**Hand-over after the visit to the sewer contractor**

The customer cleans settling tanks, culverts and large sewers for water utilities. Divers and vacuum trucks do it now, which is slow and dangerous. They want a tracked dredging robot that an operator drives from the bank while it loosens silt and pumps it ashore. We would sell about 40 a year to firms like theirs.

**Getting in**
- It is craned through openings of 900 by 1,600 mm and works under 800 mm roofs, tether and discharge hose not counted.
- Their hoist takes 350 kg.

**Work**
- Clear at least 600 mm per pass and leave no more than 20 mm of silt.
- Deliver 90 m³/h against 10 m of head. The plant ashore takes solids up to 20 mm.
- Push into settled silt with 2,500 N.
- Travel at 12 m/min, with 80 mm clear under the working end when it is raised.
- Start pumping in 300 mm of water, and work down to 15 m. The water is opaque and full of grit. The operator needs light and a picture for the approach.
- When the stop is pressed ashore, everything stops and nothing drops.

**What they already own**
- A power pack: 160 bar, 95 l/min, on 50 m of DN19 pressure and return hose, with a DN12 leak-oil hose.
- A console: 48 V, 5 A, on a 10 mm cable with one data pair and one video pair.
- Five-inch lay-flat discharge hose, 130 mm bore. Filled, it hangs 25 kg on the robot and drags with 500 N.

**Price and making**
A middle-priced machine: they compare prices, but a day's breakdown costs them more than better parts. Their own fitters must be able to renew what wears. We are a sheet-metal and welding shop with a machine room. This volume won't pay for press dies or moulds, and foundry patterns must be few.

## Design

## What the numbers ask for

Three cases set the structure:
- **Depth:** 15 m of water is 0.15 N/mm² on every sealed wall.
- **Push:** 2,500 N acts on the head, well below its hinge.
- **Hose:** 25 kg and 500 N act at the top of the pump.

The 50 m hoses lose about 10 bar each way at full flow, so I size drives at 140 bar and check them stalled at 160.

## Layout: where pump and valves sit

| Choice | Taken | Alternative | Why it loses |
|---|---|---|---|
| Valves | Five proportional valves in a sealed box aboard | Valves ashore | Five functions need ten hoses plus a drain; the customer has three |
| Loosening silt | Auger across the head, feeding the middle | Bare suction mouth | The mouth is 152 mm wide, so 600 mm takes four passes |
| Pump | On the lifting head, behind the hood | On the chassis | Fixed in the 245 mm between box and hood, its 166 mm body leaves 79 mm for a suction hose that must flex through 40° |
| Screen | Curved behind the whole auger | Across the mouth | About 92 cm² open there gives 3 m/s, and nothing wipes it |

The pump's axis is only 98 mm ahead of the hinge, so its weight costs the lift little. The valve box sits between and above the tracks as counterweight.

## Moving silt without choking

The hood is 720 mm wide, with 692 mm between its skids. Two auger halves of opposite hand, 125 mm across, carry silt inward. At 95 r/min, full flights move at most 16 m³/h, which the pump's water dilutes.

The strainer lies 3.5 mm off the flights, which wipe it. Its 88 square holes, 20 mm wide, give 345 cm²; 100 m³/h passes them at 0.8 m/s. The narrowest way through the pump is 22 mm, so a round stone that passes the screen passes the pump.

The semi-open impeller runs 1 mm from a hardened bowl. Five curved vanes straighten the flow around a sealed pod that holds the bearings; the motor stands on top of it. The face seal runs in its own oil chamber, so it isn't dry when the pump draws air.

## Drives against loads

| Axis | Needed | Available |
|---|---|---|
| Each track | Half of push and hose drag: 1,500 N × 83 mm = 124 N m | 350 N m from a 200 cm³ motor, direct |
| Lift | About 210 N m of weight | 690 N m: two cylinders × 7.7 kN × 45 mm, the shortest lever |
| Auger | Whatever the silt gives | 165 N m through a 4:1 bevel box; relief at 75 bar puts a jam at about 190, too near the box's 200 to pass: the valve's spread and the motor's inertia have to be worked out, or the setting lowered |
| Pump | 3.5 kW in the water at 3,600 r/min: 9.4 N m, or about 24 at an assumed efficiency of 40 % | 16 cm³ at 140 bar: 36 N m before losses, about 32 after |

Oil adds up to 2 × 6 + 20 + 60 + 0.7 = 93 l/min, within 95. The electrics draw 5.3 A at 24 V, or 127 W.

With the head just off its lower stop, the push acts 231 mm below the hinge: 578 N m, plus the 210 of weight. The cylinders hold that at about 160 bar against a rating of 180. They can't raise the head against it at 140 bar, so the operator stops pushing first.

A double check valve locks the cylinders. Closed-centre valves brake the tracks, though they can creep on a slope as the motors leak. Auger and pump run down freely.

## Tracks that live in grit

Each 36-link rubber track runs on a ten-tooth sprocket, an idler and three rollers. Every idler and roller is filled with oil, with two lip seals back to back at each end: one keeps oil in, the other is a pressure seal facing the water. These seals run on hardened sleeves that can be renewed without scrapping an axle; the drive hub has a hardened land of its own.

The idler sits on a spring with 3.6 kN of preload, above the 2.5 kN it bears when the track slips in reverse. Ballast raises that load, so the spring has to be sized again with it. It gives 10 mm to a stone, and backs off 35 mm to change the track.

## Keeping 15 m of water out of the box

The 7.5 mm lid spans a 351 by 406 mm hatch: 0.36 × 0.15 × 351² / 7.5² = 118 MPa, against a yield of about 210 for 304. Its four 16 mm holes for connector and glands raise that locally, by how much has to be worked out. Two 50 mm ribs stiffen the floor and two more back the head's brackets. Lid screws end in blind holes. A 0.3 bar valve releases oil that leaks inside, and a probe reports oil or water.

## Materials and processes

| Pieces | Material | Process, and what it asks |
|---|---|---|
| Box, side plates, hood, arms | Stainless 304 | Laser, fold, TIG; no special dies. Bores that must align are finished after welding |
| Rollers, idler hubs, axles, bearing caps | 304 | Turned |
| Seal sleeves | Stainless 420 | Turned, hardened, ground |
| Pins, pump shaft | 420, quenched and tempered | Turned |
| Sprockets | 450 HB wear steel | Laser; small holes drilled |
| Drive hubs, couplings | 42CrMo4, nickel-plated | Turned; keyways slotted or broached |
| Manifold | 304, as its rear face is wet | Milled from a 90 × 280 × 114 block |
| Diffuser | Cast iron | Sand-cast; one core forms water way and the pod's bore |
| Suction bowl | 42CrMo4, hardened | Sand-cast, turned |
| Impeller | 420, hardened | Investment-cast; bore ground after hardening |
| Auger end bushes | Acetal | Turned |

Only three pieces need foundry tooling. Motors, bevel box, cylinders, valves, tracks, lamps, camera, seals and bearings are bought.

## Tether and hoses

The three tether hoses part at self-sealing couplings. Pressure and return have opposite halves, so they can't be crossed. A wire grip takes the pull: its rope reaches 690 mm and each hose has 950 or more, so the rope is taut first. The cylinders' hoses loop outside the pump column's swing.

## Assembly and service

Wheels are sealed and filled on the bench, then tracks, box, manifold and electronics go on. The pump is built from the pod outward. Bevel box, augers, strainer and skids lift into the hood as one unit and come out the same way. The head is then pinned on. Shims behind the impeller close a worn gap. The lid's leads are long enough to open it still plugged in.

## Check against the brief

| Target | Verdict |
|---|---|
| 900 × 1,600 mm opening | Met: 808 × 1,420 mm |
| 800 mm roof | Met: 715 mm at the worst head angle |
| 350 kg | Missed with the ballast that the push needs. As drawn, to be weighed: 260 kg is the design figure, a sum by unit nearer 295 |
| 600 mm per pass | Flights span about 655 mm; to be tested, as they leave a gap in the middle |
| 20 mm of silt left | Flights pass 11 mm above the floor. To be tested in the middle, where some 115 mm under the bevel box is only flushed |
| 90 m³/h at 10 m | To be tested; estimate 100 m³/h at 13 m |
| Solids to 20 mm | Met for round solids; long thin pieces can slip through the screen |
| 2,500 N push | Missed on grip, though the motors have the torque: push and hose drag need 3.0 kN, more than 295 kg weighs even in air (2.9 kN) |
| 12 m/min | Met: 6 l/min / 200 cm³ × 520 mm = 15.6 m/min before leakage |
| 80 mm clear, head raised | Met: 95 mm under the suction duct |
| Start in 300 mm | Impeller is covered at 254 mm; priming to be tested |
| 15 m depth | Only the plain lid is calculated; its holes, the walls and the floor have to be too, and the whole machine tested |
| Stop, nothing drops | Missed on a slope, where the tracks creep. Check valve holds the head; run-down, and the speed of the creep, to be tested |
| Light and picture | Two lamps and a camera; the view is to be tested |
| Their supply and hoses | Current and hose fit met: 127 W plus converter loss, of 240 W; a 134 mm tail for the 130 mm hose. Oil to be measured: 93 of 95 l/min, if the tracks' 8 l/min valves are held to 6. Strength of the pump's base and duct under the hose's 25 kg and 500 N isn't worked out yet |
| Wear parts renewed by their fitters | To be tested |
| Middle price | Not costed |

**Weak spots: the first and fifth stay open, the others I accept**
- The pump can't prime itself. If air stays in it at 300 mm, it needs a way out for that air.
- The track motors hang 58 mm above the floor, the lowest point between the side plates.
- Each track's outer 50 mm runs on uncut silt.
- Tether slack trails 400 mm behind.
- A blocked track at 400 N m loads the hub key's flank to about 440 MPa. Normal work needs less than a third of that torque. Before release, key, shaft and hub must be checked against yield, or a splined shaft or a relief valve in the track lines must lower the load.
- The stainless manifold is heavy and slow to machine.

## Creeping on slopes, slipping in silt

- **Creep:** each track motor needs a brake that a spring applies and oil releases. Its room, its weight and its release beside closed-centre valves have to be worked out.
- **Push:** ballast up to the hoist's 350 kg makes 3.4 kN in air, too little once buoyancy and slip are taken off. So I ask the buyer for a stronger hoist, to let the robot carry more: a pull test under water must set how much, and room for it is still to be found.

The model that follows has neither brakes nor ballast, and can't be released without both.

design.py (build123d, millimetres) builds the pieces and their assembly, and ends with product, the parts list, where each made piece names the folder of its shop programs. Its other words: bodies: what moves as one, the first standing still; joins: how the copies of a body hold; joints: a tree, each at 0 in the pose drawn; stops: copies that meet at the end of a range; loops: pins that close a linkage; couples: gears, screws, belts and cables; rolls: how it runs on the floor; springs: their two ends; cables: drawn only; order: each copy with the way it comes from, and how far; show: about six seconds of the product at work; along: threaded on before the wire is fixed; slings: cloth or cord fast to two bodies; yearly: how many are made in a year; spec: the ratings, loads, sizes and flows of such a product; drives: what moves each axis; tools: tool points with their payload. Part 1 of 5:

FILE: design.py
"""Tracked sewer dredging robot: two rubber tracks, a sealed valve box, and a lifting head with auger and slurry pump."""

import math
from functools import cache

from build123d import *

# x runs forward from the foot of the box's front wall, y to the robot's left, z up from the floor.

# ---- Stock and standards
THIN, SHEET, STOUT, PLATE, THICK, SLAB = 3, 4, 5, 6, 8, 15  # stainless sheet and plate
BEND_R = {THIN: 4, SHEET: 5, STOUT: 6.5, PLATE: 9}  # inside radius for each thickness
PITCH = {3: 0.5, 6: 1, 8: 1.25, 10: 1.5, 12: 1.75, 16: 2}  # ISO metric coarse
CLEAR = {3: 3.4, 6: 6.6, 8: 9, 10: 11, 12: 13.5, 16: 17.5}  # ISO 273 medium
FLATS = {3: 5.5, 6: 10, 8: 13, 10: 16, 12: 18, 16: 24}
HEX_HEAD = {6: 4, 8: 5.3, 10: 6.4, 16: 10}
NUT_H = {6: 5.2, 8: 6.8, 10: 8.4, 12: 10.8, 16: 14.8}
CAP_HEAD = {3: (5.5, 2.5), 6: (10, 5), 8: (13, 6), 10: (16, 8), 12: (18, 10)}  # head diameter, key
WASHER = {8: (8.4, 16, 1.6), 12: (13, 24, 2.5), 24: (25, 44, 4)}  # bore, outside, thickness
BEARING = {6204: (20, 28.6, 47, 14), 6205: (25, 33.6, 52, 15)}  # bore, inner ring, outside, width
SEAL_W, SEAL_OVER, LIP_GRIP = 7, 0.3, 1.5  # DIN 3760 lip seals: width; as sold, the case is so much over its bore, and the lip so much under its shaft
SHAFT_NOSE, SHAFT_CONE, SEAT_CONE, SEAT_LEAD = {30: 27.3, 35: 32}, 25, 15, 1.5  # DIN 3760 lead-ins: a shaft's end and its cone's angle; the angle and length of a seat's
FINE = 1.5  # pitch of glands and unions
OIL_PLUG, OIL_PLUG_L = (8, 1), 8  # DIN 906 taper plug
G14, G38, G12, G34 = (13.16, 1.337), (16.66, 1.337), (20.96, 1.814), (26.44, 1.814)  # ISO 228 ports: diameter, pitch
PORT_FLATS = {G38: 22, G12: 27, G34: 32}
O_GROOVE = {1.5: (2, 1.15), 2: (3, 1.6), 3: (4, 2.3), 5: (6.6, 3.9)}  # width and depth for each cord: a squeeze of about 20 %
PORT_DEEP, STUD_L = 14, 11
LEAD, RUN, PRESS, RUBBER_GRIP = 0.5, 0.04, 0.02, 0.1  # lead-in chamfer; on a diameter: running play, press, and the grip of a seal's rubber

# ---- Tracks; u is measured outward from a track's middle
TRACK_Y, TRACK_W, TRACK_PITCH, TRACK_LINKS, TEETH = 313, 134, 52, 36, 10
WHEEL_Z, SPROCKET_X = 106, -660
WHEELBASE = (TRACK_LINKS - TEETH) // 2 * TRACK_PITCH
IDLER_X, TRACK_X = SPROCKET_X + WHEELBASE, SPROCKET_X + WHEELBASE / 2
TRACK_IN_R, TRACK_BACK_R = 76, 92
LUG_L, LUG_W, LUG_U, LUG_SLANT, MID_LUG = 46, 20, 44, 25, (17, 30)
TRACK_WINDOW = (24, 20)
HORN_U, HORN_H, HORN_BASE, HORN_TIP = (11, 21), 17, 26, 12
FRAME_U = 70  # inner faces of the side plates
INNER_Y, OUTER_Y = TRACK_Y - FRAME_U, TRACK_Y + FRAME_U
DECK_Z, STRIP_W, STRIP_L, LEDGE_W, LEDGE_X = 200, 21, 636, 45, (-690, -80)
SIDE_R = 70  # round ends of the side plates
CROSS_XS, CROSS_Z, CROSS_TUBE, VENT_D = (-420, -160), 160, (60, 40, 3), 8
STUD_XS, STUD_Y, STUD_HOLE = (-500, -305, -110), 212, 10
RIB_XS, RIB_Y, RIB_H, RIB_ROOM = (-378, -215), 220, 50, (20, 223)  # under the box; room: width and reach of the notches in the ledges
TOOTH_R, TOOTH_BASE, TOOTH_TIP = 90, 21, 9
HUB_D, HUB_FLANGE_D, HUB_FLANGE_T, HUB_PCD, HUB_START, HUB_END = 45, 88, 10, 68, -63, 31.5
HUB_BORE_DEEP, HUB_KEY_DEEP, HUB_RELIEF, HUB_SEAL_D, DRIVE_BEARING_U = 52, 38, (33, 8), 35, 52  # relief: diameter and width of the undercut in which the keyway ends
CAP_D, CAP_FLANGE_D, CAP_FLANGE_T, CAP_PCD, CAP_SPIGOT_D, CAP_U, CAP_RECESS_D, CAP_PLUG_R = 66, 98, 10, 82, 60, (33.5, 76), 44, 15
CAP_SEAL_D, CAP_STEP_U = 55, 49  # the seals' seat, and its shoulder
SAE_A_SPIGOT, SAE_A_BOLTS = 82.5, 106.4  # SAE A two-bolt motor flange
MOTOR_D, MOTOR_L, MOTOR_FLANGE_T, MOTOR_SHAFT_D, MOTOR_SHAFT_L = 86, 185, 14, 25, 40
MOTOR_PORT_X, MOTOR_PORT_H = 18, 50
ROLLER_XS, ROLLER_D, ROLLER_WAIST_D, ROLLER_WAIST_U = [TRACK_X + k * 200 for k in (-1, 0, 1)], 88, 50, 24
ROLLER_Z = WHEEL_Z - TRACK_IN_R + ROLLER_D / 2
WHEEL_U, WHEEL_BORE, WHEEL_SEAT_U, AXLE_D, AXLE_TAP = 61, 36, 28, 25, 24
LAND_D, WHEEL_SEAL_D, WHEEL_STEP_U = 30, 52, 44  # the seals' land on a sleeve, their seat, and its shoulder
AXLE_RING, AXLE_RING_U = (17.5, 1.5), 53  # an O-ring is given by its bore and its cord
IDLER_HUB_D, IDLER_FLANGE_D, IDLER_PCD, IDLER_PLUG_U = 64, 106, 85, 21
SHIELD_D, SHIELD_T = 51, 2  # a collar on each sleeve keeps grit off the seals
FORK_U, FORK_BACK, FORK_BAR = 69, 235, (25, 40)
RECOIL, TAKE_UP, LET_BACK = 10, 15, 35  # the idler gives to a stone, is set forward as the track wears, and is let back to change it
SLIDE_D, SLIDE_L, SLIDE_FLANGE_D, SLIDE_FLANGE_T, SLIDE_PLAY = 20, 8, 34, 4, 0.4
TENSION_TILT, TENSION_L, SPANNER_XS, SPANNER_Z, SPANNER_WINDOW = 2.5, 300, (-502, -222), 130, (36, 64)  # the screw aims at the axle, and passes over the rollers
ANCHOR_BACK, ANCHOR_BAR, ANCHOR_BOLTS, ANCHOR_TAP = 490, (20, 50), 30, 19
# 520 N/mm: 3.6 kN as fitted and 8.8 kN on the stop. In reverse the idler bears 2.5 kN when the track slips, and 8.5 kN at the rated torque.
SPRING_D, SPRING_WIRE, SPRING_COILS, SPRING_L, SPRING_FREE, SEAT_D, SEAT_T = 65, 13, 4, 103, 110, 58, 6

# ---- Box
BOX_Y, BOX_REAR, BOX_TOP, SHOULDER_Z, SHOULDER_LEAN, FRONT_LEAN = 230, -543, 426, 388, 30, 17
TOP_Y = BOX_Y - (BOX_TOP - SHOULDER_Z) * math.tan(math.radians(SHOULDER_LEAN))
FLOOR_Z = DECK_Z + STOUT
RIM_X, RIM_Y, RIM_W, RIM_T, RIM_TAP, HATCH_R = (BOX_REAR + PLATE, -75), 203.6, 28, 14.5, 8, 12
GUSSET_R, CLAMP_HOLE_IN = 45, 8  # the rim is screwed to a fixture by the hatch's corners while its groove is milled
LID_CORD, LID_CORD_OUT = 5, 6.5  # the O-ring lies in the rim, so far outside the hatch, and inside the screws
LID_X, LID_Y, LID_T = (BOX_REAR, -70), 207, 7.5
LID_Z = BOX_TOP + LID_T
LID_SCREW_X, LID_SCREW_Y = (-524, -88), 191
EYE_SPOTS = [(x, y) for x in LID_SCREW_X for y in (LID_SCREW_Y, -LID_SCREW_Y)]
LID_SPOTS = [(LID_SCREW_X[0] + k * (LID_SCREW_X[1] - LID_SCREW_X[0]) / 5, y) for k in range(1, 5) for y in (LID_SCREW_Y, -LID_SCREW_Y)] + [(x, k * LID_SCREW_Y / 2) for x in LID_SCREW_X for k in (-1, 0, 1)]
GLAND_SPOTS = {"camera": (-170, -26), "left lamp": (-230, 78), "right lamp": (-230, -78)}
CONNECTOR_AT, CONNECTOR_TURN, CONNECTOR_H, CONNECTOR_NOSE, PLUG_D, PLUG_L = (-190, 16), 170, 21, (12, 16), 22, 52  # the tether's; nose: where it starts, and its length
GLAND_D, GLAND_H, GLAND_BORE = 16, 25, 10.2
CLIP_AT, TETHER_D, CLIP_W, CLIP_RISE, CLIP_REACH, CLIP_T = (-50, 350), 10, 15, 7.8, 14.5, 2.2  # on the rear wall
EAR_XS, EAR_Z, EAR_OUT, EAR_R, EAR_H, EAR_HOLE = (-92, -528), 362, 19, 15, 40, 11
SHACKLE_WIRE, SHACKLE_JAW, SHACKLE_BOW, SHACKLE_L = 10, 20, 42, 50
SHACKLE_TILTS = (75, -25, 50, 50)  # above level: front left, front right, rear left, rear right
TIE_AT, TIE_WAY, TIE_BORE, TIE_W, TIE_T, TIE_TAIL = (-927, -134, 223), (-0.8, -0.45, -0.4), 57.5, 4.8, 1.3, 40  # hoses and cable come together in a tie, drawn tight
# The tether is towed by a stocking on a fifth shackle. Its rope reaches 690, and each hose has 950 or more from its ferrule: straight up a shaft,
# or square to one side, the rope is taut first, and no hose bends under its least radius. The slack lies in a bight on the floor
TOW_Z, GRIP_AT, GRIP_WAY, GRIP_BORE, GRIP_L, GRIP_ROPE = 370, (-1070, 320, 34), (0.2, 1, 0), 61, 150, 6
BIGHT = [(-1046, -146, 155), (-1146, -49, 83), (-1151, 99, 45)]
SLING_W, SLING_T, SLING_EYE_W = 56, 4, 20
POST_X, POST_Y, POST_TUBE, POST_H = -298, 152, (40, 60, 2), 82
POST_Z = LID_Z + POST_H + PLATE
YOKE_W, YOKE_H, YOKE_SCREWS = 26, 78, 30  # the bezel passes over the screws and between the legs, so a lamp dips as far as it is wanted
LAMP_D, LAMP_BODY_D, LAMP_GLASS_D, LAMP_FRONT, LAMP_BACK, LAMP_BEZEL_T, LAMP_Y = 126, 104, 98, 32, 20, 10, 64
LAMP_TILTS = (110, 0)  # above straight ahead: left, right
LED_D, LED_RINGS = 20, ((14, 3), (36, 9))  # radius and count of each ring
CAMERA_AT, CAMERA_D, CAMERA_FRONT, CAMERA_BACK, CAMERA_PAD, CAMERA_DIP = (-102, -200, 508), 32, 50, 30, 19, 15
STAND_FOOT_X, STAND_W, STAND_FOOT = -122, 28, 36

# ---- Hydraulics and electrics in the box
# All hose is compact SAE 100R17, 210 bar, and is laid wider than its least radius.
SMALL = dict(thread=(16, FINE), flats=22, hose=13, ferrule=17, grip=22, bore=6)  # DN6 hose, least radius 50, and its fittings
LARGE = dict(thread=(22, FINE), flats=27, hose=19, ferrule=24, grip=28, bore=12)  # DN12, 90
MAIN = dict(thread=G34, flats=32, hose=28, ferrule=34, grip=36, bore=16)  # DN19, 125
MAIN_COUPLING = dict(tail=(G34, STUD_L), flats=32, nose=(30, 2), body=46, length=80, port=G34, bore=16)  # self-sealing screw coupling DN19; nose: its thread
DRAIN_COUPLING = dict(tail=(SMALL["thread"], 26), flats=24, nose=(20, FINE), body=32, length=64, port=G12, bore=6)  # DN10, for a bulkhead
NIPPLE_HEX, NIPPLE_NOSE, NIPPLE_IN = 18, 24, 20
BONDED_BORE, BONDED_WEB, BONDED_D, BONDED_T, BONDED_LIP = 16.7, 19.3, 24, 1.5, 0.22  # bonded seal M16; free, its lip stands so far out on each side
UNION_HEX, UNION_STUB, UNION_TAIL, SWIVEL_L, SWIVEL_GRIP, NECK_L, LOCK_NUT_H = 7, 11, 26, 14, 10, 4, 6
BANJO_H, BANJO_BEND, TWIN_Y = 9, 20, 12
BLOCK, BLOCK_Z, CAVITY_IN, STATION = (90, 280, 114), 329, 55, 52  # the cavities stand so far from the rear face
STATIONS = {"left track": 2 * STATION, "pump": STATION, "lift": 0, "auger": -STATION, "right track": -2 * STATION}
BLOCK_SCREWS, BLOCK_TAP = [(k * y, depth) for y, depth in ((68, 18), (68, 96), (124, 48)) for k in (1, -1)], 16  # y, and depth below the top
BLOCK_CORD, BLOCK_RING, TRACK_PORT_HOLE, TETHER_PORT_HOLE = 3, (268, 102, 12), 32, 40  # an O-ring round all that goes through the rear wall
# SAE size 12 four-way cavity: thread 1-1/16-12 UN under a 15 degree seat for the O-ring, then a smaller land, with a 30 degree lead-in, past each port.
CAVITY_THREAD, CAVITY_TAP, CAVITY_SEAT_D, SEAT_ANGLE, LAND_ANGLE = (26.99, 2.117), 19, 29.2, 15, 30
CAVITY, CAVITY_FOOT = ((25, 33), (23.8, 56), (22.2, 77), (20.6, 88)), (20, 100)  # diameter of each step, and the depth at which it ends
DEPTH_A, DEPTH_P, DEPTH_B, DEPTH_T, GALLERY_D, GALLERY_X, PASSAGE_D = 27, 48, 70, 92, 14, -14, 10
COIL_D, COIL_H, VALVE_HEX_H, VALVE_PLUG = 38, 38, 10, 34
LINE_VALVE = (30, 34, 76)  # on the two ports of a station
FRONT_UNIONS = {"left base": (82, 170), "left rod": (124, 170), "right base": (-82, 170), "right rod": (-124, 170), "auger a": (-108, 108), "auger b": (-108, 64), "drain": (-STATION, 64)}  # y, and way up the wall
PUMP_UNIONS = {"pump a": (STATION, 124), "pump b": (STATION, 80)}
TRACK_PORTS = {f"{side} {line}": (STATIONS[f"{side} track"], depth) for side in ("left", "right") for line, depth in (("a", DEPTH_A), ("b", DEPTH_B))}
TETHER_PORTS = {"pressure": (STATION / 2, DEPTH_P), "return": (-STATION / 2, DEPTH_T - 10)}
DRAIN_AT, RELIEF_AT, RELIEF_H = (-180, 290), (180, 290), 30  # y and z on the rear wall
TRAY_X, TRAY, PILLAR_D, PILLAR_H, PILLAR_GRID, PILLAR_TAP = -350, (128, 330), 16, 137, (104, 274), 14
TRAY_Z = FLOOR_Z + PILLAR_H + THIN
BOARD, BOARD_SPOTS, BOARD_LIFT = (110, 160, 1.6), [(i * x, j * y) for x, y in ((50, 75), (36, 36)) for i in (1, -1) for j in (1, -1)], 10
SOCKETS = {"supply": (-24, 40), "tether": (0, -68), "leak": (0, 70), "camera": (44, -26), "left lamp": (44, 58), "right lamp": (44, -58), **{name: (22, y * 6 / 13) for name, y in STATIONS.items()}}
SOCKET_H, PROBE_PITCH, SIGNAL_PITCH, POWER_PITCH = 7, 2, 2.5, 3.96  # JST PH, XH and VH
CONVERTER_Y, CONVERTER, CONVERTER_SCREWS = 118, (64, 58, 28), 74
TERMINAL_Y, TERMINAL, TERMINAL_PITCH, POLES, POLE_Z = -112, (59, 19, 15.5), 10, 6, 4
PROBE_AT, PROBE = (-200, 160), (50, 20, 10)

# ---- Lift; v is measured outward from a cylinder's middle
LIFT_Y, HINGE, BASE_PIN, ROD_PIN, LIFT_RANGE = 184, (64, 305), (16, 382), (296, 276), (-10, 30)
BRACKET_V, ARM_V = 10, 21  # inner faces
BRACKET_WALL, BRACKET_NOSE_R, KNUCKLE_R = (94, 216), 19, 22  # the weld's ends, up the wall
BARREL_RELIEF = (18, 23, -29)  # room for the barrel: from the pin, below its axis, at its steepest
HINGE_D, PIN_D, PIN_HEAD, PIN_THREAD_L = 20, 16, (10, 6), 20  # a head is so much wider than its pin, and so thick
PIN_FLATS = {HINGE_D: 24, PIN_D: 22}
KNUCKLE_D, KNUCKLE_L, BUSH, BUSH_GRIP = 35, 34.8, (26, 15, 32, 3), 0.05  # bush: outside, length, flange, its thickness
BORE, ROD_D, STROKE, CLOSED, BARREL_D, BARREL_X = 32, 18, 45, 263.5, 40, (22, 152)
BASE_EYE_W, ROD_EYE_W, EYE_D, SHANK_D, SHANK_L, PISTON_L, CYLINDER_PORTS, CYLINDER_PORT_H = 19.4, 22, 34, 28, 62, 53, (38, 134), 31
PIN_SPAN = math.dist(BASE_PIN, ROD_PIN)
CYLINDER_DIP = math.degrees(math.atan2(BASE_PIN[1] - ROD_PIN[1], ROD_PIN[0] - BASE_PIN[0]))
ARM_KNEE, ARM_NOSE, ARM_HEEL_Z, ARM_DIAMOND = (150, 296), (350, 294), 195, ((196, 258), 64, 13, -14)  # diamond: middle, length, width, slope

# ---- Head
HOOD_X, HOOD_Y, HOOD_Z, LIP_Z = (245, 415), 360, 250, 170
SKIRT_Z, MOUTH_Y, MOUTH_Z, FORMER_Z, FORMER_W, SKIRT_RIB = 38, 76, (54, 150), 192, 28, (60, 240)  # rib: its depth and its top
END_ZS, END_SLOT = (54, 74), 48  # the lower edge behind and before the slot
END_BOLT_X, END_BOLT_ZS = 34, (202, 168)
NOSE_X, NOSE_R, GUARD_REAR, GUARD_HOLE_X, GUARD_HOLE_D = 414, 240, 300, 552, 142
WINDOW_X, WINDOW_R, DIAMOND, DIAMOND_R, DIAMOND_ANGLE = 456, 85, (134, 38), 178, 60
TOOL_X, STOOL_FRAME, BRIDGE_Y = 346, (74, 258, 40), 44
BRIDGE_T, GEAR_SEAT_T = 7.5, 11.5  # bridge and seat are faced, and bored in line, after welding
SPLINE_TUBE, SPIGOT_RING, TOOL_PILOT = (50, 3), (42, 1.5), 6  # the splines run in grease, in a tube between bridge and seat
WEEP_Y, WEEP_D = 108, 12  # silt and water leave the frame through the hood
BRIDGE_Z = HOOD_Z + STOOL_FRAME[2] + BRIDGE_T
TOOL_D, TOOL_H, TOOL_NECK_D, TOOL_NECK_H, TOOL_FLANGE_T, TOOL_BOLTS, TOOL_SPIGOT_D, TOOL_PORT_X, TOOL_PORT_ZS = 66, 107, 54, 42, 9, 64, 42, 44, (53, 79)
SHAFT_D, SHAFT_L, COLLAR_D, COLLAR_L, SLEEVE_D = 16, 24, 20, 8, 30  # small motors' shafts and their couplings
SPLINES, SPLINE_SHAFT, SPLINE_HUB, SPLINE_TOOTH = 9, (13.5, 16.5), (14, 17), (13, 3.8, 25)  # DIN 5482 17 x 14: inner and outer diameters; a tooth's foot, its width there, its flanks' slope; straight flanks
SLEEVE_L = 2 * SHAFT_L - 0.5
SHAFT_DROP = COLLAR_L + 2 * SHAFT_L + 1  # from a motor's face to the shoulder of the shaft that it drives
KEY, LONG_KEY, BIG_KEY = (5, 5, 20, 3), (5, 5, 25, 3), (8, 7, 32, 4)  # DIN 6885 A: width, height, length, depth in the shaft
AUGER_Z, AUGER_D, AUGER_CORE_D, FLIGHT_T, FLIGHT_PITCH, FLIGHT_TURNS, FLIGHT_ARC, FLIGHT_Y = 120, 125, 45, THICK, 132, 2, 356, 63
FLIGHT_RISE, FLIGHT_GAP, FLIGHT_START = FLIGHT_PITCH * FLIGHT_ARC / 360, 0.3, 45  # degrees: between two turns, at the root of their weld; from the cross bolt to the first
AUGER_Y, AUGER_JOURNAL_D, AUGER_SOCKET, CROSS_BOLT_Y, CROSS_HOLE = (56, 336), 25, 46, 74, 10.2
GEAR_D, GEAR_Y, GEAR_NECK_D, GEAR_FLANGE, GEAR_SCREWS, GEAR_PILOT, GEAR_OUT_Y, GEAR_RATIO = 120, 52, 70, (76, 140, 15), (36, 116), 5, 98, 4
SKID_Z, SKID_X, END_BUSH_D, END_BUSH_FLANGE_D, END_BUSH_L = (39, 53, 220), (HOOD_X[0] + SHEET + 0.5, 406), 40, 50, 24  # z: heel, toe and top
STRAINER_R, STRAINER_ARC, STRAINER_FLAT, STRAINER_TAB = 66, 90, 10, (276, 20)  # radius about the auger; the flat before each fold; a tab's x and width
MESH, MESH_PITCH, MESH_HOLES, MESH_Y = 20, 25, (11, 4), 70  # the narrowest way through the pump is 22
DUCT_X, DUCT_Z, DUCT_WING_Y, BASE_BOLT_XS, BASE_BOLT_Y = 86, (50, 156), 122, (110, 215), 108
FORMER_Y, SKID_Y = DUCT_WING_Y + PLATE / 2, HOOD_Y - PLATE - THICK

# ---- Pump; heights are from the floor, with the head level
PUMP_X, PUMP_D, FOOT_Z, JOINT_Z, FLANGE_T, FLANGE_PCD = 162, 166, DUCT_Z[1] + THICK, 262, 12, 152
INLET_D, FOOT_D, FOOT_PCD, BOWL_WALL, BOWL_CONE_Z = 90, 140, 124, 6, (205, 236)
THROAT_D, NECK_D, PILOT_D, PILOT_H, CAST_FILLET, CAST_TAPER = 124, 136, 140, 4, 5, 2.5
COLUMN_Z, BEAD_Z, COLUMN_BORE, COLUMN_SEAT_D, COLUMN_SCREW_Z, DIFFUSER_TOP = (372, 522), 460, 154, 158, 379, 398
VENT_Z, VENT_ANGLES = 451, (20, 140, 260)
RING_SEAT_D, RING_SEAT_Z = 155, (384, 388)  # the column's O-ring seals on a smaller step, and so passes the screw holes untouched
COLUMN_RING, COLUMN_RING_Z, TAIL_RING, STOOL_RING, STOOL_RING_Z, MOTOR_RING, MOTOR_RING_SEAT = (150, 3), 392, (125, 3), (43.5, 2), 392, (50, 1.5), 2.1
POD_D, COLUMN_TAP, VANES, VANE_T, VANE_INLET, VANE_Z = 80, 10, 5, 6, 62, (270, 368)  # inlet: degrees off the axis at mid-span, as the water leaves the impeller
POD_BEARING_ZS, POD_SEAL_Z, POD_SEAL_D, SEAL_CUP_T, CUP_SQUEEZE, FACE_SEAL = (304, 372), 295, 35, 2, 0.4, (38, 10, 34, 22)  # face seal: seat diameter and height, rotor diameter and height
OIL_ROOM_D, OIL_ROOM_Z, OIL_WAY_D, OIL_WAY_Z, OIL_BOSS_D, OIL_VANES = 56, (273, 291), 5, 286, 14, (2, 3)  # the face seal runs in oil, filled and vented through two vanes
POD_PCD, POD_FLANGE_D, POD_FLANGE_T, POD_BORE, POD_WAIST_D, POD_TAP, PUMP_MOTOR_Z = 67, 110, 12, 38, 28, 15, 444
PUMP_MOTOR_D, PUMP_MOTOR_H, PUMP_MOTOR_BOLTS, PUMP_MOTOR_SPIGOT, PUMP_MOTOR_PILOT = 80, 128, 94, 50, 6
IMPELLER_Z, IMPELLER_HUB_D, BLADES, BLADE_T, BLADE_SWEEP, TIP_GAP = (208, 236, 254), 30, 4, 6, 75, 1
OUTLET_D, OUTLET_BORE, OUTLET_SHOULDER_Z, PUMP_PORT_Z, PUMP_PORT_D, PUMP_ELBOW_Y, PUMP_HOSE_DIP = 148, 136, 534, 552, 30, 98, 45
PUMP_PORTS = ((90, G12), (270, G12), (210, G14))  # angle and thread: both oil lines, and the motor's case drain
PORT_FLAT_R, PORT_SEAL_T, PORT_TUBE_D, PORT_EYE, DRAIN_SWING = 70.5, 14, 24, 26, 25
COLLAR_Z, COLLAR_OD, CLAMP_Z, CLAMP_D, CLAMP_H, V_LIP_D, V_LIP_H, CLAMP_TURN, CLAMP_LINKS = (594, 604), 168, 617, 150, 17, 146, 7, -10, 80  # links: the angle between the two
TAIL_D, TAIL_BORE, TAIL_TOP, TAIL_BARB_Z, TAIL_SPIGOT_D = 134, 120, 680, 636, 130
TAB_W, TAB_Y, TAB_HOLE_Y, TAB_HOLE_D = 42, 158, 134, 24
HANDLE_ROD, HANDLE_Y, HANDLE_ZS, HANDLE_X, HANDLE_BEND = 8, 38, (564, 526), (76, 96), 12  # x: where it leaves its lugs, and its bar
PUMP_LUG_W, REAR_LUG_Z, REAR_LUG_TURN = 18, 574, 105
COLLAR_CONE, COLLAR_EAR_H, COLLAR_BOLT_R, COLLAR_EAR_TURN = 12, 16, 92, 30  # the cone under the collar, and an ear on it


def sin(degrees):
    return math.sin(math.radians(degrees))


def cos(degrees):
    return math.cos(math.radians(degrees))


def at(point, z_dir=(0, 0, 1), x_dir=None):
    """A place with the piece's z along z_dir."""
    return Plane(point, x_dir=x_dir or ((0, 1, 0) if abs(z_dir[0]) > 0.5 else (1, 0, 0)), z_dir=z_dir).location


def ring(diameter, count, start=0):
    return [(diameter / 2 * cos(start + 360 * k / count), diameter / 2 * sin(start + 360 * k / count)) for k in range(count)]


def grid(length, width):
    return [(i * length / 2, j * width / 2) for i in (1, -1) for j in (1, -1)]


def radial(diameter, z, angle):
    return at((diameter / 2 * cos(angle), diameter / 2 * sin(angle), z), (cos(angle), sin(angle), 0), (0, 0, 1))


def behind_idler(way, above=0):
    """x and z of a point on the tension screw's line, or so far above it."""
    return IDLER_X - way * cos(TENSION_TILT) + above * sin(TENSION_TILT), WHEEL_Z + way * sin(TENSION_TILT) + above * cos(TENSION_TILT)


def up_the_wall(way):
    """x and z of a point on the outside of the front wall."""
    return -way * sin(FRONT_LEAN), DECK_Z + way * cos(FRONT_LEAN)


BELOW, ABOVE = (Align.CENTER, Align.CENTER, Align.MAX), (Align.CENTER, Align.CENTER, Align.MIN)
FRONT_WALL = Plane((0, 0, DECK_Z), x_dir=(0, 1, 0), z_dir=(cos(FRONT_LEAN), 0, sin(FRONT_LEAN)))


def outline(plane, points, rounds=()):
    """A polygon; a point with a third number is rounded to that radius. rounds: circles (x, y, radius) that join it."""
    with BuildSketch(plane) as shape:
        Polygon(*[p[:2] for p in points], align=None)
        for x, y, radius in (p for p in points if len(p) == 3):
            fillet(shape.vertices().sort_by_distance((x, y, 0))[0], radius)
        for x, y, radius in rounds:
            with Locations((x, y)):
                Circle(radius)
    return shape.sketch


def half_section(*points):
    """Half the section of a round piece, from (diameter, z) or (diameter, z, "c" for a chamfer or "r" for a radius, size)."""
    with BuildSketch(Plane.XZ) as shape:
        Polygon(*[(p[0] / 2, p[1]) for p in points], align=None)
        for d, z, how, size in (p for p in points if len(p) == 4):
            (chamfer if how == "c" else fillet)(shape.vertices().sort_by_distance((d / 2, z, 0))[0], size)
    return shape.sketch


def broken(d, z, size=LEAD):
    return d, z, "c", size


def blended(d, z, radius=CAST_FILLET):
    return d, z, "r", radius


def cone_length(large, small, angle):
    return (large - small) / 2 / math.tan(math.radians(angle))


def nose_length(d):
    """Of the cone that opens a seal's lip onto a shaft."""
    return cone_length(d, SHAFT_NOSE[d], SHAFT_CONE)


def seat_mouth(d, z, way):
    """The cone that leads a seal into its seat, from the mouth inward; the mouth looks up (1) or down (-1)."""
    return (d + 2 * SEAT_LEAD * math.tan(math.radians(SEAT_CONE)), z), (d, z - way * SEAT_LEAD)


def folded(plane, points, thickness):
    """The section of a folded sheet; the metal lies to the left of the line through points."""
    line = [Vector(p) for p in points]
    lefts = [(b - a).normalized().rotate(Axis.Z, 90) for a, b in zip(line, line[1:])]
    one, other = [points[0]], [tuple(line[0] + lefts[0] * thickness)[:2]]
    for corner, before, after in zip(line[1:], lefts, lefts[1:]):
        radii = (BEND_R[thickness] + thickness, BEND_R[thickness])[:: 1 if before.cross(after).Z > 0 else -1]
        facing = corner + (before + after) * (thickness / (1 + before.dot(after)))
        one.append((corner.X, corner.Y, radii[0]))
        other.append((facing.X, facing.Y, radii[1]))
    return outline(plane, [*one, points[-1], tuple(line[-1] + lefts[-1] * thickness)[:2], *other[::-1]])


def tangent(point, centre, radius, side):
    """Where a line from point touches a circle, on its left (1) or right (-1)."""
    to = Vector(point) - Vector(centre)
    spot = Vector(centre) + to.normalized().rotate(Axis.Z, -side * math.degrees(math.acos(radius / to.length))) * radius
    return spot.X, spot.Y


def diamond(length, width):
    return (length / 2, 0), (0, width / 2), (-length / 2, 0), (0, -width / 2)


def tapped(d, deep, pitch=None):
    """A blind tapped hole along -z: the thread, and the tap drill running on under it."""
    pitch = pitch or PITCH[d]
    core, bottom = d - pitch, deep + 3 * pitch
    with BuildPart() as hole:
        revolve(half_section((0, 0), (d, 0), (d, -deep), (core, -deep), (core, -bottom), (0, -bottom - 0.3 * core)), Axis.Z)
    return hole.part


def keyseat(d, z, key):
    """The pocket for a key whose middle is at z, on the +x side of a shaft."""
    with BuildPart() as pocket:
        with BuildSketch(Plane.YZ.offset(d / 2 - key[3])):
            with Locations((0, z)):
                SlotOverall(key[2], key[0], rotation=90)
        extrude(amount=key[1])
    return pocket.part


def keyway_reach(d, key):
    return d / 2 - key[3] + key[1] + 0.3


def other_hand(part):
    with BuildPart() as mirrored:
        mirror(part, Plane.XZ)
    return mirrored.part


# ---- Standard parts


def hexagon(flats, height, z=0):
    """A hexagon with its corners turned off."""
    corner = flats / cos(30)
    with BuildPart() as head:
        with BuildSketch(Plane.XY.offset(z)):
            RegularPolygon(corner / 2, 6)
        extrude(amount=height)
        revolve(half_section((0, z), (flats - 0.2, z), (corner + 0.2, z + flats / 15), (corner + 0.2, z + height - flats / 15), (flats - 0.2, z + height), (0, z + height)), Axis.Z, mode=Mode.INTERSECT)
    return head.part


def shank(d, length):
    return half_section((0, 0), (d, 0), broken(d, -length, min(0.6, 0.12 * d)), (0, -length))


def make_hex_bolt(d, length):  # ISO 4017
    with BuildPart() as bolt:
        add(hexagon(FLATS[d], HEX_HEAD[d]))
        revolve(shank(d, length), Axis.Z)
    return bolt.part


def make_cap_screw(d, length):  # ISO 4762
    head, key = CAP_HEAD[d]
    with BuildPart() as screw:
        revolve(half_section((0, 0), (head, 0), broken(head, d, 0.09 * d), (0, d)), Axis.Z)
        revolve(shank(d, length), Axis.Z)
        with BuildSketch(Plane.XY.offset(d)):
            RegularPolygon(key / 2, 6, major_radius=False)
        extrude(amount=-0.55 * d, mode=Mode.SUBTRACT)
    return screw.part


def make_button_screw(length):  # ISO 7380 M6
    with BuildPart() as screw:
        with BuildSketch(Plane.XZ):
            with BuildLine():
                Polyline((2.4, 3.3), (0, 3.3), (0, 0), (5.25, 0), (5.25, 0.5))
                RadiusArc((5.25, 0.5), (2.4, 3.3), -5.5)
            make_face()
        revolve(axis=Axis.Z)
        revolve(shank(6, length), Axis.Z)
        with BuildSketch(Plane.XY.offset(3.3)):
            RegularPolygon(2, 6, major_radius=False)
        extrude(amount=-2.1, mode=Mode.SUBTRACT)
    return screw.part


def make_nut(d, locking=False):  # ISO 4032, ISO 7040
    with BuildPart() as nut:
        add(hexagon(FLATS[d], NUT_H[d]))
        if locking:
            revolve(half_section((0, NUT_H[d]), (0.94 * FLATS[d], NUT_H[d]), broken(0.94 * FLATS[d], NUT_H[d] + 0.3 * d, 0.1 * d), (0, NUT_H[d] + 0.3 * d)), Axis.Z)
        Hole(d / 2)
    return nut.part


def make_washer(d):  # ISO 7089
    bore, outside, thickness = WASHER[d]
    with BuildPart() as washer:
        Cylinder(outside / 2, thickness, align=ABOVE)
        Hole(bore / 2)
    return washer.part


def make_weld_stud(d, length, flange):  # ISO 13918 PT
    with BuildPart() as stud:
        revolve(half_section((0, 0), (flange, 0), (flange, 1), (0.9 * d, 1), (0.9 * d, 2), (d, 2), broken(d, length, 0.6 * PITCH[d]), (0, length)), Axis.Z)
    return stud.part


def make_p_clip():
    """The cable runs along y; the hole for the stud is at the origin."""
    with BuildPart() as clip:
        with BuildSketch(Plane.XZ):
            with Locations((-CLIP_REACH, CLIP_RISE)):
                Circle(CLIP_RISE)
            with Locations((-CLIP_REACH, 0)):
                Rectangle(CLIP_REACH + CLIP_W / 2, CLIP_T, align=Align.MIN)
            with Locations((-CLIP_REACH, CLIP_RISE)):
                Circle(TETHER_D / 2, mode=Mode.SUBTRACT)
        extrude(amount=CLIP_W / 2, both=True)
        fillet(clip.edges().filter_by(Axis.Z).group_by(Axis.X)[-1], 6)
        Hole(6.4 / 2)
    return clip.part


def make_eye_bolt():  # M6 x 14
    with BuildPart() as bolt:
        revolve(shank(6, 14), Axis.Z)
        revolve(half_section((0, 0), (15, 0), (15, 2), (5, 5), (0, 5)), Axis.Z)
        with Locations(at((0, 0, 15), (0, 1, 0))):
            Torus(9.5, 2.5)
    return bolt.part


def make_standoff():  # M3 x 10, male and female
    with BuildPart() as post:
        add(hexagon(FLATS[3], BOARD_LIFT))
        revolve(shank(3, 6), Axis.Z)
        with Locations((0, 0, BOARD_LIFT)):
            Hole(1.5, 8)
    return post.part


def make_gland():  # M16 x 1.5
    with BuildPart() as gland:
        revolve(half_section((0, -8), (GLAND_D, -8), (GLAND_D, 0), (15.2, 0), (15.2, 7), (18.8, 7), (18.8, 20), (15.2, GLAND_H), (0, GLAND_H)), Axis.Z)
        add(hexagon(19, 3.5))
        add(hexagon(19, 11, 7))
        Hole(GLAND_BORE / 2)
    return gland.part


def make_oil_plug():  # DIN 906
    with BuildPart() as plug:
        revolve(shank(OIL_PLUG[0], OIL_PLUG_L), Axis.Z)
        with BuildSketch():
            RegularPolygon(2, 6, major_radius=False)
        extrude(amount=-4, mode=Mode.SUBTRACT)
    return plug.part


def make_key(key):
    with BuildPart() as bar:
        add(keyseat(2 * key[3], 0, key))
    return bar.part


def make_inner_ring(number):
    bore, outside, _, width = BEARING[number]
    with BuildPart() as race:
        revolve(half_section(broken(bore, 0), (outside, 0), (outside, width), broken(bore, width)), Axis.Z)
    return race.part


def make_outer_ring(number):
    _, inner, outside, width = BEARING[number]
    with BuildPart() as race:
        revolve(half_section((inner + 0.6, 0), broken(outside, 0), broken(outside, width), (inner + 0.6, width)), Axis.Z)
    return race.part


def make_lip_seal(d, outside):  # DIN 3760 AS; the oil side is up
    case = outside + SEAL_OVER
    with BuildPart() as seal:
        revolve(half_section((d, 0.3), (d + 3, 0), broken(case, 0, 0.6), broken(case, SEAL_W, 0.6), (outside - 4, SEAL_W), (outside - 4, 2), (d + 5, 2), (d + 5, 6.5), (d + 3, 6.5), (d - LIP_GRIP, 5), (d + 2.8, 2), (d + 2.8, 1.3), (d, 0.8)), Axis.Z)
    return seal.part


def make_o_ring(bore, cord):
    with BuildPart() as seal:
        Torus((bore + cord) / 2, cord / 2)
    return seal.part


def o_ring_groove(d, z, cord):
    """Its corners in a half section, from below."""
    width, deep = O_GROOVE[cord]
    return (d, z - width / 2), (d - 2 * deep, z - width / 2), (d - 2 * deep, z + width / 2), (d, z + width / 2)


# ---- Track units; round pieces have their z along u


def make_track():
    """Rubber over steel cores: three tread blocks and two guide horns on each core, and a window for a tooth between the cores."""
    straight = [Location((way * (WHEELBASE / 2 - (k + 0.5) * TRACK_PITCH), 0, 0), (0, turn, 0)) for way, turn in ((-1, 0), (1, 180)) for k in range(WHEELBASE // TRACK_PITCH)]
    curved = [Location((way * WHEELBASE / 2, 0, 0), (0, turn + (k + 0.5) * 360 / TEETH, 0)) for way, turn in ((1, 0), (-1, 180)) for k in range(TEETH // 2)]
    gaps = [core * Pos(-TRACK_PITCH / 2, 0, 0) for core in straight] + [core * Rot(0, -180 / TEETH, 0) for core in curved]
    with BuildPart() as tread:
        with BuildSketch(Plane.XY.offset(TRACK_BACK_R - 3)):
            with Locations((0, LUG_U), (0, -LUG_U)):
                Rectangle(LUG_W, LUG_L, rotation=-LUG_SLANT)
            Rectangle(*MID_LUG, rotation=LUG_SLANT / 2)
        extrude(amount=WHEEL_Z - TRACK_BACK_R + 4, taper=10)
    with BuildPart() as horns:
        for u in (-HORN_U[0], HORN_U[1]):
            extrude(outline(Plane.XZ.offset(-u), [(-HORN_BASE / 2, TRACK_IN_R + 1), (-HORN_TIP / 2, TRACK_IN_R - HORN_H), (HORN_TIP / 2, TRACK_IN_R - HORN_H), (HORN_BASE / 2, TRACK_IN_R + 1)]), HORN_U[1] - HORN_U[0], dir=(0, -1, 0))
    with BuildPart() as track:
        with BuildSketch(Plane.XZ):
            SlotCenterToCenter(WHEELBASE, 2 * TRACK_BACK_R)
            SlotCenterToCenter(WHEELBASE, 2 * TRACK_IN_R, mode=Mode.SUBTRACT)
        extrude(amount=TRACK_W / 2, both=True)
        with Locations(gaps):
            with Locations((0, 0, TRACK_IN_R)):
                Box(*TRACK_WINDOW, 2 * (WHEEL_Z - TRACK_IN_R), mode=Mode.SUBTRACT)
        with Locations(straight + curved):
            add([*tread.solids(), *horns.solids()])
        with BuildSketch(Plane.XZ):
            SlotCenterToCenter(WHEELBASE, 2 * WHEEL_Z)
        extrude(amount=TRACK_W, both=True, mode=Mode.INTERSECT)
    return track.part


ANCHOR_SPOTS = [behind_idler(ANCHOR_BACK, k * ANCHOR_BOLTS / 2) for k in (1, -1)]


def side_plate_outline(top_xs):
    """Round about both wheels and raised to the deck between top_xs, with the holes that both plates have."""
    with BuildSketch(Plane.XZ) as side:
        with Locations((TRACK_X, WHEEL_Z)):
            SlotCenterToCenter(WHEELBASE, 2 * SIDE_R)
        with Locations((top_xs[0], WHEEL_Z)):
            Rectangle(top_xs[1] - top_xs[0], DECK_Z - WHEEL_Z + 1, align=Align.MIN)
        with Locations([(x, ROLLER_Z) for x in ROLLER_XS]):
            Circle(CLEAR[10] / 2, mode=Mode.SUBTRACT)
        with Locations(ANCHOR_SPOTS):
            Circle(CLEAR[8] / 2, mode=Mode.SUBTRACT)
        with Locations(behind_idler((LET_BACK - TAKE_UP) / 2)):
            SlotCenterToCenter(LET_BACK + TAKE_UP, SLIDE_D + SLIDE_PLAY, rotation=-TENSION_TILT, mode=Mode.SUBTRACT)
    return side.sketch


@cache
def make_left_inner_plate():
    """Carries the motor and the axles; its top is folded in as a ledge for the box. y = 0 faces the track."""
    with BuildPart() as plate:
        extrude(folded(Plane.YZ.offset(TRACK_X), [(0, WHEEL_Z - SIDE_R - 1), (0, DECK_Z), (-LEDGE_W, DECK_Z)], PLATE), WHEELBASE, both=True)
        extrude(side_plate_outline(LEDGE_X), 2 * LEDGE_W, both=True, mode=Mode.INTERSECT)
        with BuildSketch(Plane.XZ):
            with Locations((SPROCKET_X, WHEEL_Z)):
                Circle(SAE_A_SPIGOT / 2 + 0.15)
                with Locations(ring(SAE_A_BOLTS, 2)):
                    Circle(CLEAR[12] / 2)
            with Locations([(x, CROSS_Z) for x in CROSS_XS]):
                Circle(VENT_D / 2)
        extrude(amount=PLATE, mode=Mode.SUBTRACT)
        with Locations([(x, STUD_Y - INNER_Y, DECK_Z) for x in STUD_XS]):
            Hole(STUD_HOLE / 2, PLATE)
        with BuildSketch(Plane.XY.offset(DECK_Z)):
            with Locations([(x, RIB_ROOM[1] - INNER_Y) for x in RIB_XS]):
                RectangleRounded(RIB_ROOM[0], LEDGE_W, 3, align=(Align.CENTER, Align.MAX))
        extrude(amount=-PLATE, mode=Mode.SUBTRACT)
    return plate.part


def make_right_inner_plate():
    return other_hand(make_left_inner_plate())


@cache
def make_left_outer_plate():
    """Its top is folded out as the strip beside the track; spanners reach the tension screw and its jam nut through two windows. y = 0 faces the track."""
    with BuildPart() as plate:
        extrude(folded(Plane.YZ.offset(TRACK_X), [(STRIP_W, DECK_Z), (0, DECK_Z), (0, WHEEL_Z - SIDE_R - 1)], SHEET), WHEELBASE, both=True)
        extrude(side_plate_outline((TRACK_X - STRIP_L / 2, TRACK_X + STRIP_L / 2)), 2 * STRIP_W, both=True, mode=Mode.INTERSECT)
        with BuildSketch(Plane.XZ):
            with Locations((SPROCKET_X, WHEEL_Z)):
                Circle(CAP_SPIGOT_D / 2 + 0.15)
                with Locations(ring(CAP_PCD, 4, 45)):
                    Circle(CLEAR[8] / 2)
            with Locations([(x, SPANNER_Z) for x in SPANNER_XS]):
                RectangleRounded(*SPANNER_WINDOW, 4)
        extrude(amount=-SHEET, mode=Mode.SUBTRACT)
    return plate.part


def make_right_outer_plate():
    return other_hand(make_left_outer_plate())


def box_section(size, length):
    with BuildPart() as tube:
        with BuildSketch():
            RectangleRounded(size[0], size[1], 2 * size[2])
            RectangleRounded(size[0] - 2 * size[2], size[1] - 2 * size[2], size[2], mode=Mode.SUBTRACT)
        extrude(amount=length)
    return tube.part


def make_cross_member():
    return box_section(CROSS_TUBE, 2 * (INNER_Y - PLATE))


MOTOR_PORT_Z = STATIONS["left track"] - INNER_Y + PLATE


def make_track_motor():
    """Orbital motor; z = 0 is its flange's face, and its ports look toward +y."""
    with BuildPart() as case:
        revolve(half_section((0, -MOTOR_L), broken(MOTOR_D, -MOTOR_L, 4), (MOTOR_D, -100), (MOTOR_D - 4, -100), (MOTOR_D - 4, -96), (MOTOR_D, -96), (MOTOR_D, -56), (MOTOR_D - 12, -44), (MOTOR_D - 12, 0), (SAE_A_SPIGOT, 0), broken(SAE_A_SPIGOT, PLATE), (0, PLATE)), Axis.Z)
        with BuildSketch():
            Circle(MOTOR_D / 2 + 5)
            SlotCenterToCenter(SAE_A_BOLTS, 26)
            with Locations(ring(SAE_A_BOLTS, 2)):
                Circle(CLEAR[12] / 2, mode=Mode.SUBTRACT)
        extrude(amount=-MOTOR_FLANGE_T)
        with Locations((0, MOTOR_PORT_H / 2, MOTOR_PORT_Z)):
            Box(2 * MOTOR_PORT_X + 30, MOTOR_PORT_H, 40)
        with Locations([at((k * MOTOR_PORT_X, MOTOR_PORT_H, MOTOR_PORT_Z), (0, 1, 0)) for k in (1, -1)]):
            Cylinder(G12[0] / 2, PORT_DEEP, align=BELOW, mode=Mode.SUBTRACT)
        revolve(half_section((0, -80), (44.1, -80), (44.1, -9.9), (32.1, -9.9), (32.1, PLATE), (0, PLATE)), Axis.Z, mode=Mode.SUBTRACT)
    return case.part


MOTOR_COLLAR = HUB_START + FRAME_U + PLATE - 1  # the hub stands 1 clear of it


def make_track_motor_shaft():
    with BuildPart() as shaft:
        revolve(half_section((0, -79.9), (44, -79.9), (44, -10), (32, -10), (32, MOTOR_COLLAR), (MOTOR_SHAFT_D - PRESS, MOTOR_COLLAR), broken(MOTOR_SHAFT_D - PRESS, MOTOR_COLLAR + MOTOR_SHAFT_L, 1), (0, MOTOR_COLLAR + MOTOR_SHAFT_L)), Axis.Z)
        add(keyseat(MOTOR_SHAFT_D, MOTOR_COLLAR + MOTOR_SHAFT_L / 2, BIG_KEY), mode=Mode.SUBTRACT)
    return shaft.part


def make_drive_hub():
    """Keyed on the motor's shaft; its journal runs in a 6205 bearing, behind a hardened land for two seals."""
    journal, flange, bottom = BEARING[6205][0] + PRESS / 2, -SLAB / 2 - HUB_FLANGE_T, HUB_START + HUB_BORE_DEEP
    with BuildPart() as hub:
        revolve(half_section((0, bottom), (MOTOR_SHAFT_D, bottom), broken(MOTOR_SHAFT_D, HUB_START), broken(HUB_D, HUB_START, 1), (HUB_D, flange), broken(HUB_FLANGE_D, flange), broken(HUB_FLANGE_D, -SLAB / 2), (HUB_D, -SLAB / 2), broken(HUB_D, HUB_END, 1), (HUB_SEAL_D, HUB_END), (HUB_SEAL_D, DRIVE_BEARING_U - nose_length(HUB_SEAL_D)), (SHAFT_NOSE[HUB_SEAL_D], DRIVE_BEARING_U), (journal, DRIVE_BEARING_U), broken(journal, DRIVE_BEARING_U + BEARING[6205][3], 1), (0, DRIVE_BEARING_U + BEARING[6205][3])), Axis.Z)
        with Locations((0, 0, HUB_START)):
            Box(keyway_reach(MOTOR_SHAFT_D, BIG_KEY), BIG_KEY[0], HUB_KEY_DEEP, align=(Align.MIN, Align.CENTER, Align.MIN), mode=Mode.SUBTRACT)
        with Locations((0, 0, HUB_START + HUB_KEY_DEEP)):
            Cylinder(HUB_RELIEF[0] / 2, HUB_RELIEF[1], align=ABOVE, mode=Mode.SUBTRACT)
        with Locations(ring(HUB_PCD, 6)):
            Hole(8 / 2)
    return hub.part


def make_sprocket():
    root = TRACK_IN_R - 0.1  # the track's cores seat between the teeth
    with BuildPart() as wheel:
        with BuildSketch():
            Circle(root)
            with PolarLocations(0, TEETH, 90):
                add(outline(Plane.XY, [(root - 2, -TOOTH_BASE / 2), (TOOTH_R, -TOOTH_TIP / 2, 3), (TOOTH_R, TOOTH_TIP / 2, 3), (root - 2, TOOTH_BASE / 2)]))
            Circle(HUB_D / 2 + 0.15, mode=Mode.SUBTRACT)
        extrude(amount=SLAB / 2, both=True)
        with Locations(ring(HUB_PCD, 6)):
            Hole(CLEAR[8] / 2)
    return wheel.part


def make_bearing_cap():
    """Holds the hub's 6205 bearing in oil, behind two seals, and is spigoted into the outer plate."""
    seat, shoulder, flange = BEARING[6205][2] - PRESS / 2, DRIVE_BEARING_U + BEARING[6205][3], FRAME_U - CAP_FLANGE_T
    with BuildPart() as cap:
        revolve(half_section((0, FRAME_U), (CAP_RECESS_D, FRAME_U), (CAP_RECESS_D, shoulder), (seat, shoulder), broken(seat, CAP_STEP_U), (CAP_SEAL_D, CAP_STEP_U), *seat_mouth(CAP_SEAL_D, CAP_U[0], -1)[::-1], broken(CAP_D, CAP_U[0], 1), (CAP_D, flange), broken(CAP_FLANGE_D, flange), broken(CAP_FLANGE_D, FRAME_U), (CAP_SPIGOT_D, FRAME_U), broken(CAP_SPIGOT_D, CAP_U[1], 1), (0, CAP_U[1])), Axis.Z)
        with Locations(ring(CAP_PCD, 4, 45)):
            Hole(8 / 2)
        with Locations((0, CAP_PLUG_R)):
            Hole(OIL_PLUG[0] / 2)
    return cap.part


def wheel_bore():
    """At each end a seat for two seals and a smaller one for a 6204 bearing, from the top down; the room between them is filled with oil."""
    seat = BEARING[6204][2] - PRESS / 2
    half = [*seat_mouth(WHEEL_SEAL_D, WHEEL_U, 1), (WHEEL_SEAL_D, WHEEL_STEP_U), broken(seat, WHEEL_STEP_U), (seat, WHEEL_SEAT_U), (WHEEL_BORE, WHEEL_SEAT_U)]
    return *half, *((d, -z, *edge) for d, z, *edge in half[::-1])


ROLLER_PLUG, IDLER_PLUG = radial(ROLLER_WAIST_D, 0, 90), radial(IDLER_HUB_D, IDLER_PLUG_U, 0)

def make_roller():
    """Two treads; the track's horns pass through the waist."""
    with BuildPart() as roller:
        revolve(half_section(*wheel_bore(), broken(ROLLER_D, -WHEEL_U, 2), broken(ROLLER_D, -ROLLER_WAIST_U, 1), (ROLLER_WAIST_D, -ROLLER_WAIST_U), (ROLLER_WAIST_D, ROLLER_WAIST_U), broken(ROLLER_D, ROLLER_WAIST_U, 1), broken(ROLLER_D, WHEEL_U, 2)), Axis.Z)
        with Locations(ROLLER_PLUG):
            Hole(OIL_PLUG[0] / 2, ROLLER_WAIST_D / 2)
    return roller.part


def make_idler_hub():
    flange = -SLAB / 2 - HUB_FLANGE_T
    with BuildPart() as hub:
        revolve(half_section(*wheel_bore(), broken(IDLER_HUB_D, -WHEEL_U, 1), (IDLER_HUB_D, flange), broken(IDLER_FLANGE_D, flange), broken(IDLER_FLANGE_D, -SLAB / 2), (IDLER_HUB_D, -SLAB / 2), broken(IDLER_HUB_D, WHEEL_U, 1)), Axis.Z)
        with Locations(ring(IDLER_PCD, 4)):
            Hole(8 / 2)
        with Locations(IDLER_PLUG):
            Hole(OIL_PLUG[0] / 2, IDLER_HUB_D / 2)
    return hub.part


def make_idler_disc():
    """Runs on the track's cores, between the horns."""
    with BuildPart() as disc:
        Cylinder(TRACK_IN_R - 0.1, SLAB)
        Hole(IDLER_HUB_D / 2 + 0.15)
        with Locations(ring(IDLER_PCD, 4)):
            Hole(CLEAR[8] / 2)
    return disc.part


def axle(span):
    """A little shorter than its span, so that the end bolts clamp sleeves and inner rings; an O-ring shuts the way under each sleeve."""
    end, journal = span - 0.3, BEARING[6204][0]
    half = [(AXLE_D, WHEEL_SEAT_U), (journal, WHEEL_SEAT_U), *o_ring_groove(journal, AXLE_RING_U, AXLE_RING[1]), broken(journal, end, 1), (0, end)]
    with BuildPart() as bar:
        revolve(half_section(*((d, -z, *edge) for d, z, *edge in half[::-1]), *half), Axis.Z)
        with Locations(at((0, 0, end)), at((0, 0, -end), (0, 0, -1))):
            add(tapped(10, AXLE_TAP), mode=Mode.SUBTRACT)
    return bar.part


def make_roller_axle():
    return axle(FRAME_U)


def make_idler_axle():
    return axle(FORK_U - PLATE)


def bushing(outside, bore, length, flange_d=0, flange_t=0):
    """A sleeve up from z = 0, with its flange below."""
    foot = [broken(bore, -flange_t), broken(flange_d, -flange_t), (flange_d, 0), (outside, 0)] if flange_t else [broken(bore, 0), broken(outside, 0)]
    with BuildPart() as sleeve:
        revolve(half_section(*foot, broken(outside, length), broken(bore, length)), Axis.Z)
    return sleeve.part


SLEEVE_U = WHEEL_SEAT_U + BEARING[6204][3]


def seal_sleeve(span):
    """Hardened and ground where the seals run, behind a cone that opens their lips; its collar leaves a narrow gap in the wheel's bore."""
    bore, collar = BEARING[6204][0] + 0.2, WHEEL_U - SLEEVE_U
    with BuildPart() as sleeve:
        revolve(half_section(broken(bore, 0), (SHAFT_NOSE[LAND_D], 0), (LAND_D, nose_length(LAND_D)), (LAND_D, collar - SHIELD_T), (SHIELD_D, collar - SHIELD_T), (SHIELD_D, collar), (LAND_D, collar), broken(LAND_D, span - SLEEVE_U), broken(bore, span - SLEEVE_U)), Axis.Z)
    return sleeve.part


def make_roller_sleeve():
    return seal_sleeve(FRAME_U)


def make_idler_sleeve():
    return seal_sleeve(FORK_U - PLATE)


def make_slide_bush():
    return bushing(SLIDE_D, CLEAR[10], SLIDE_L, SLIDE_FLANGE_D, SLIDE_FLANGE_T)


def make_fork_leg():
    """z runs forward along the tension screw, from the idler's axle."""
    with BuildPart() as leg:
        with BuildSketch(Plane.YZ):
            Rectangle(FORK_BAR[1], FORK_BACK, align=(Align.CENTER, Align.MAX))
            Circle(FORK_BAR[1] / 2)
            Circle(CLEAR[10] / 2, mode=Mode.SUBTRACT)
        extrude(amount=PLATE / 2, both=True)
    return leg.part


def make_fork_bar():
    """Welded between the legs, and tapped for the tension screw."""
    with BuildPart() as bar:
        Box(2 * (FORK_U - PLATE), FORK_BAR[1], FORK_BAR[0])
        Hole(16 / 2)
    return bar.part


def make_spring_anchor():
    with BuildPart() as bar:
        Box(2 * FRAME_U, ANCHOR_BAR[1], ANCHOR_BAR[0])
        Hole(CLEAR[16] / 2)
        with Locations([at((way * FRAME_U, k * ANCHOR_BOLTS / 2, 0), (way, 0, 0)) for way in (1, -1) for k in (1, -1)]):
            add(tapped(8, ANCHOR_TAP), mode=Mode.SUBTRACT)
    return bar.part


def make_spring_seat():
    """Its tube guides the spring, and meets the anchor before the coils close."""
    return bushing(SPRING_D - 2 * SPRING_WIRE - 2, 16.5, SPRING_L - RECOIL, SEAT_D, SEAT_T)


def make_recoil_spring():
    with BuildPart() as spring:
        Cylinder(SPRING_D / 2, SPRING_L, align=ABOVE)
        Hole(SPRING_D / 2 - SPRING_WIRE)
    return spring.part


# ---- Box


def make_tub():
    """Floor, sides and shoulders in one fold; the front edges lean back with the front wall."""
    bend_z = FLOOR_Z + BEND_R[STOUT]
    knee = (BEND_R[STOUT] + STOUT) * math.tan(math.radians(SHOULDER_LEAN / 2))
    lean = math.tan(math.radians(FRONT_LEAN))
    knee_x, top_x = -(SHOULDER_Z - DECK_Z) * lean, -(BOX_TOP - DECK_Z) * lean
    shoulder = (BOX_TOP - SHOULDER_Z) / cos(SHOULDER_LEAN)
    with BuildPart() as tub:
        extrude(folded(Plane.YZ, [(-TOP_Y, BOX_TOP), (-BOX_Y, SHOULDER_Z), (-BOX_Y, DECK_Z), (BOX_Y, DECK_Z), (BOX_Y, SHOULDER_Z), (TOP_Y, BOX_TOP)], STOUT), -BOX_REAR, dir=(-1, 0, 0))
        extrude(outline(Plane.XZ, [(1, bend_z), (0, bend_z), (knee_x, SHOULDER_Z - knee), (knee_x, BOX_TOP + 1), (1, BOX_TOP + 1)]), BOX_Y + 1, both=True, mode=Mode.SUBTRACT)
        for side in (1, -1):
            slope = Plane((0, side * BOX_Y, SHOULDER_Z), x_dir=(1, 0, 0), z_dir=(0, -cos(SHOULDER_LEAN), -side * sin(SHOULDER_LEAN)))
            extrude(outline(slope, [(knee_x, knee), (knee_x, shoulder + 1), (top_x, shoulder + 1), (top_x, shoulder)]), 2 * STOUT, both=True, mode=Mode.SUBTRACT)
    return tub.part


def end_wall(rise, foot, holes):
    """Fits inside the tub; rise turns a height into the way up the wall."""
    inside, top = BOX_Y - STOUT - 0.05, TOP_Y - STOUT / cos(SHOULDER_LEAN) - 0.1
    knee = SHOULDER_Z - STOUT * math.tan(math.radians(SHOULDER_LEAN / 2))
    half = [(inside, foot, BEND_R[STOUT] + 1), (inside, rise(knee), BEND_R[STOUT] + 1), (top, rise(BOX_TOP))]
    with BuildPart() as wall:
        extrude(outline(Plane.XY, half + [(-p[0], *p[1:]) for p in half[::-1]]), PLATE, dir=(0, 0, -1))
        for spots, d in holes:
            with Locations(list(spots)):
                Hole(d / 2)
    return wall.part


def bulkhead_hole(size):
    return math.ceil(size["thread"][0] * 2 + 0.5) / 2


def make_front_wall():
    return end_wall(lambda z: (z - DECK_Z) / cos(FRONT_LEAN), (STOUT + PLATE * sin(FRONT_LEAN)) / cos(FRONT_LEAN), ((FRONT_UNIONS.values(), bulkhead_hole(SMALL)), (PUMP_UNIONS.values(), bulkhead_hole(LARGE))))


def make_rear_wall():
    """The manifold is bolted against its inside; the fittings of the tracks and the tether pass through it."""
    on_block = ((BLOCK_SCREWS, CLEAR[8]), (TRACK_PORTS.values(), TRACK_PORT_HOLE), (TETHER_PORTS.values(), TETHER_PORT_HOLE))
    return end_wall(lambda z: z, FLOOR_Z, [*(([(y, BLOCK_Z - depth) for y, depth in spots], d) for spots, d in on_block), ([DRAIN_AT], bulkhead_hole(SMALL)), ([RELIEF_AT], bulkhead_hole(MAIN))])


def make_floor_rib():
    """Stiffens the floor against 15 m of water."""
    with BuildPart() as rib:
        extrude(outline(Plane.YZ, [(-RIB_Y, 0), (-RIB_Y, -RIB_H, 12), (RIB_Y, -RIB_H, 12), (RIB_Y, 0)]), THICK / 2, both=True)
    return rib.part


def make_wall_rib():
    """Backs a pair of brackets from the floor to the rim; its corners clear the wall's seams."""
    def wall_x(z):
        return -(z - DECK_Z) * math.tan(math.radians(FRONT_LEAN)) - PLATE / cos(FRONT_LEAN)

    low, high = FLOOR_Z, BOX_TOP - RIM_T
    with BuildPart() as rib:
        extrude(outline(Plane.XZ, [(wall_x(z) - behind, z) for z, behind in ((low + THICK, 0), (low, THICK), (low, RIB_H), (high, RIB_H), (high, THICK), (high - THICK, 0))]), THICK / 2, both=True)
    return rib.part


HATCH_X = sum(RIM_X) / 2


def hatch_size(grown=0):
    """Length, width and corner radius of the opening without its gussets, or of a line so far outside it."""
    return RIM_X[1] - RIM_X[0] + 2 * (grown - RIM_W), 2 * (RIM_Y - RIM_W + grown), HATCH_R + grown
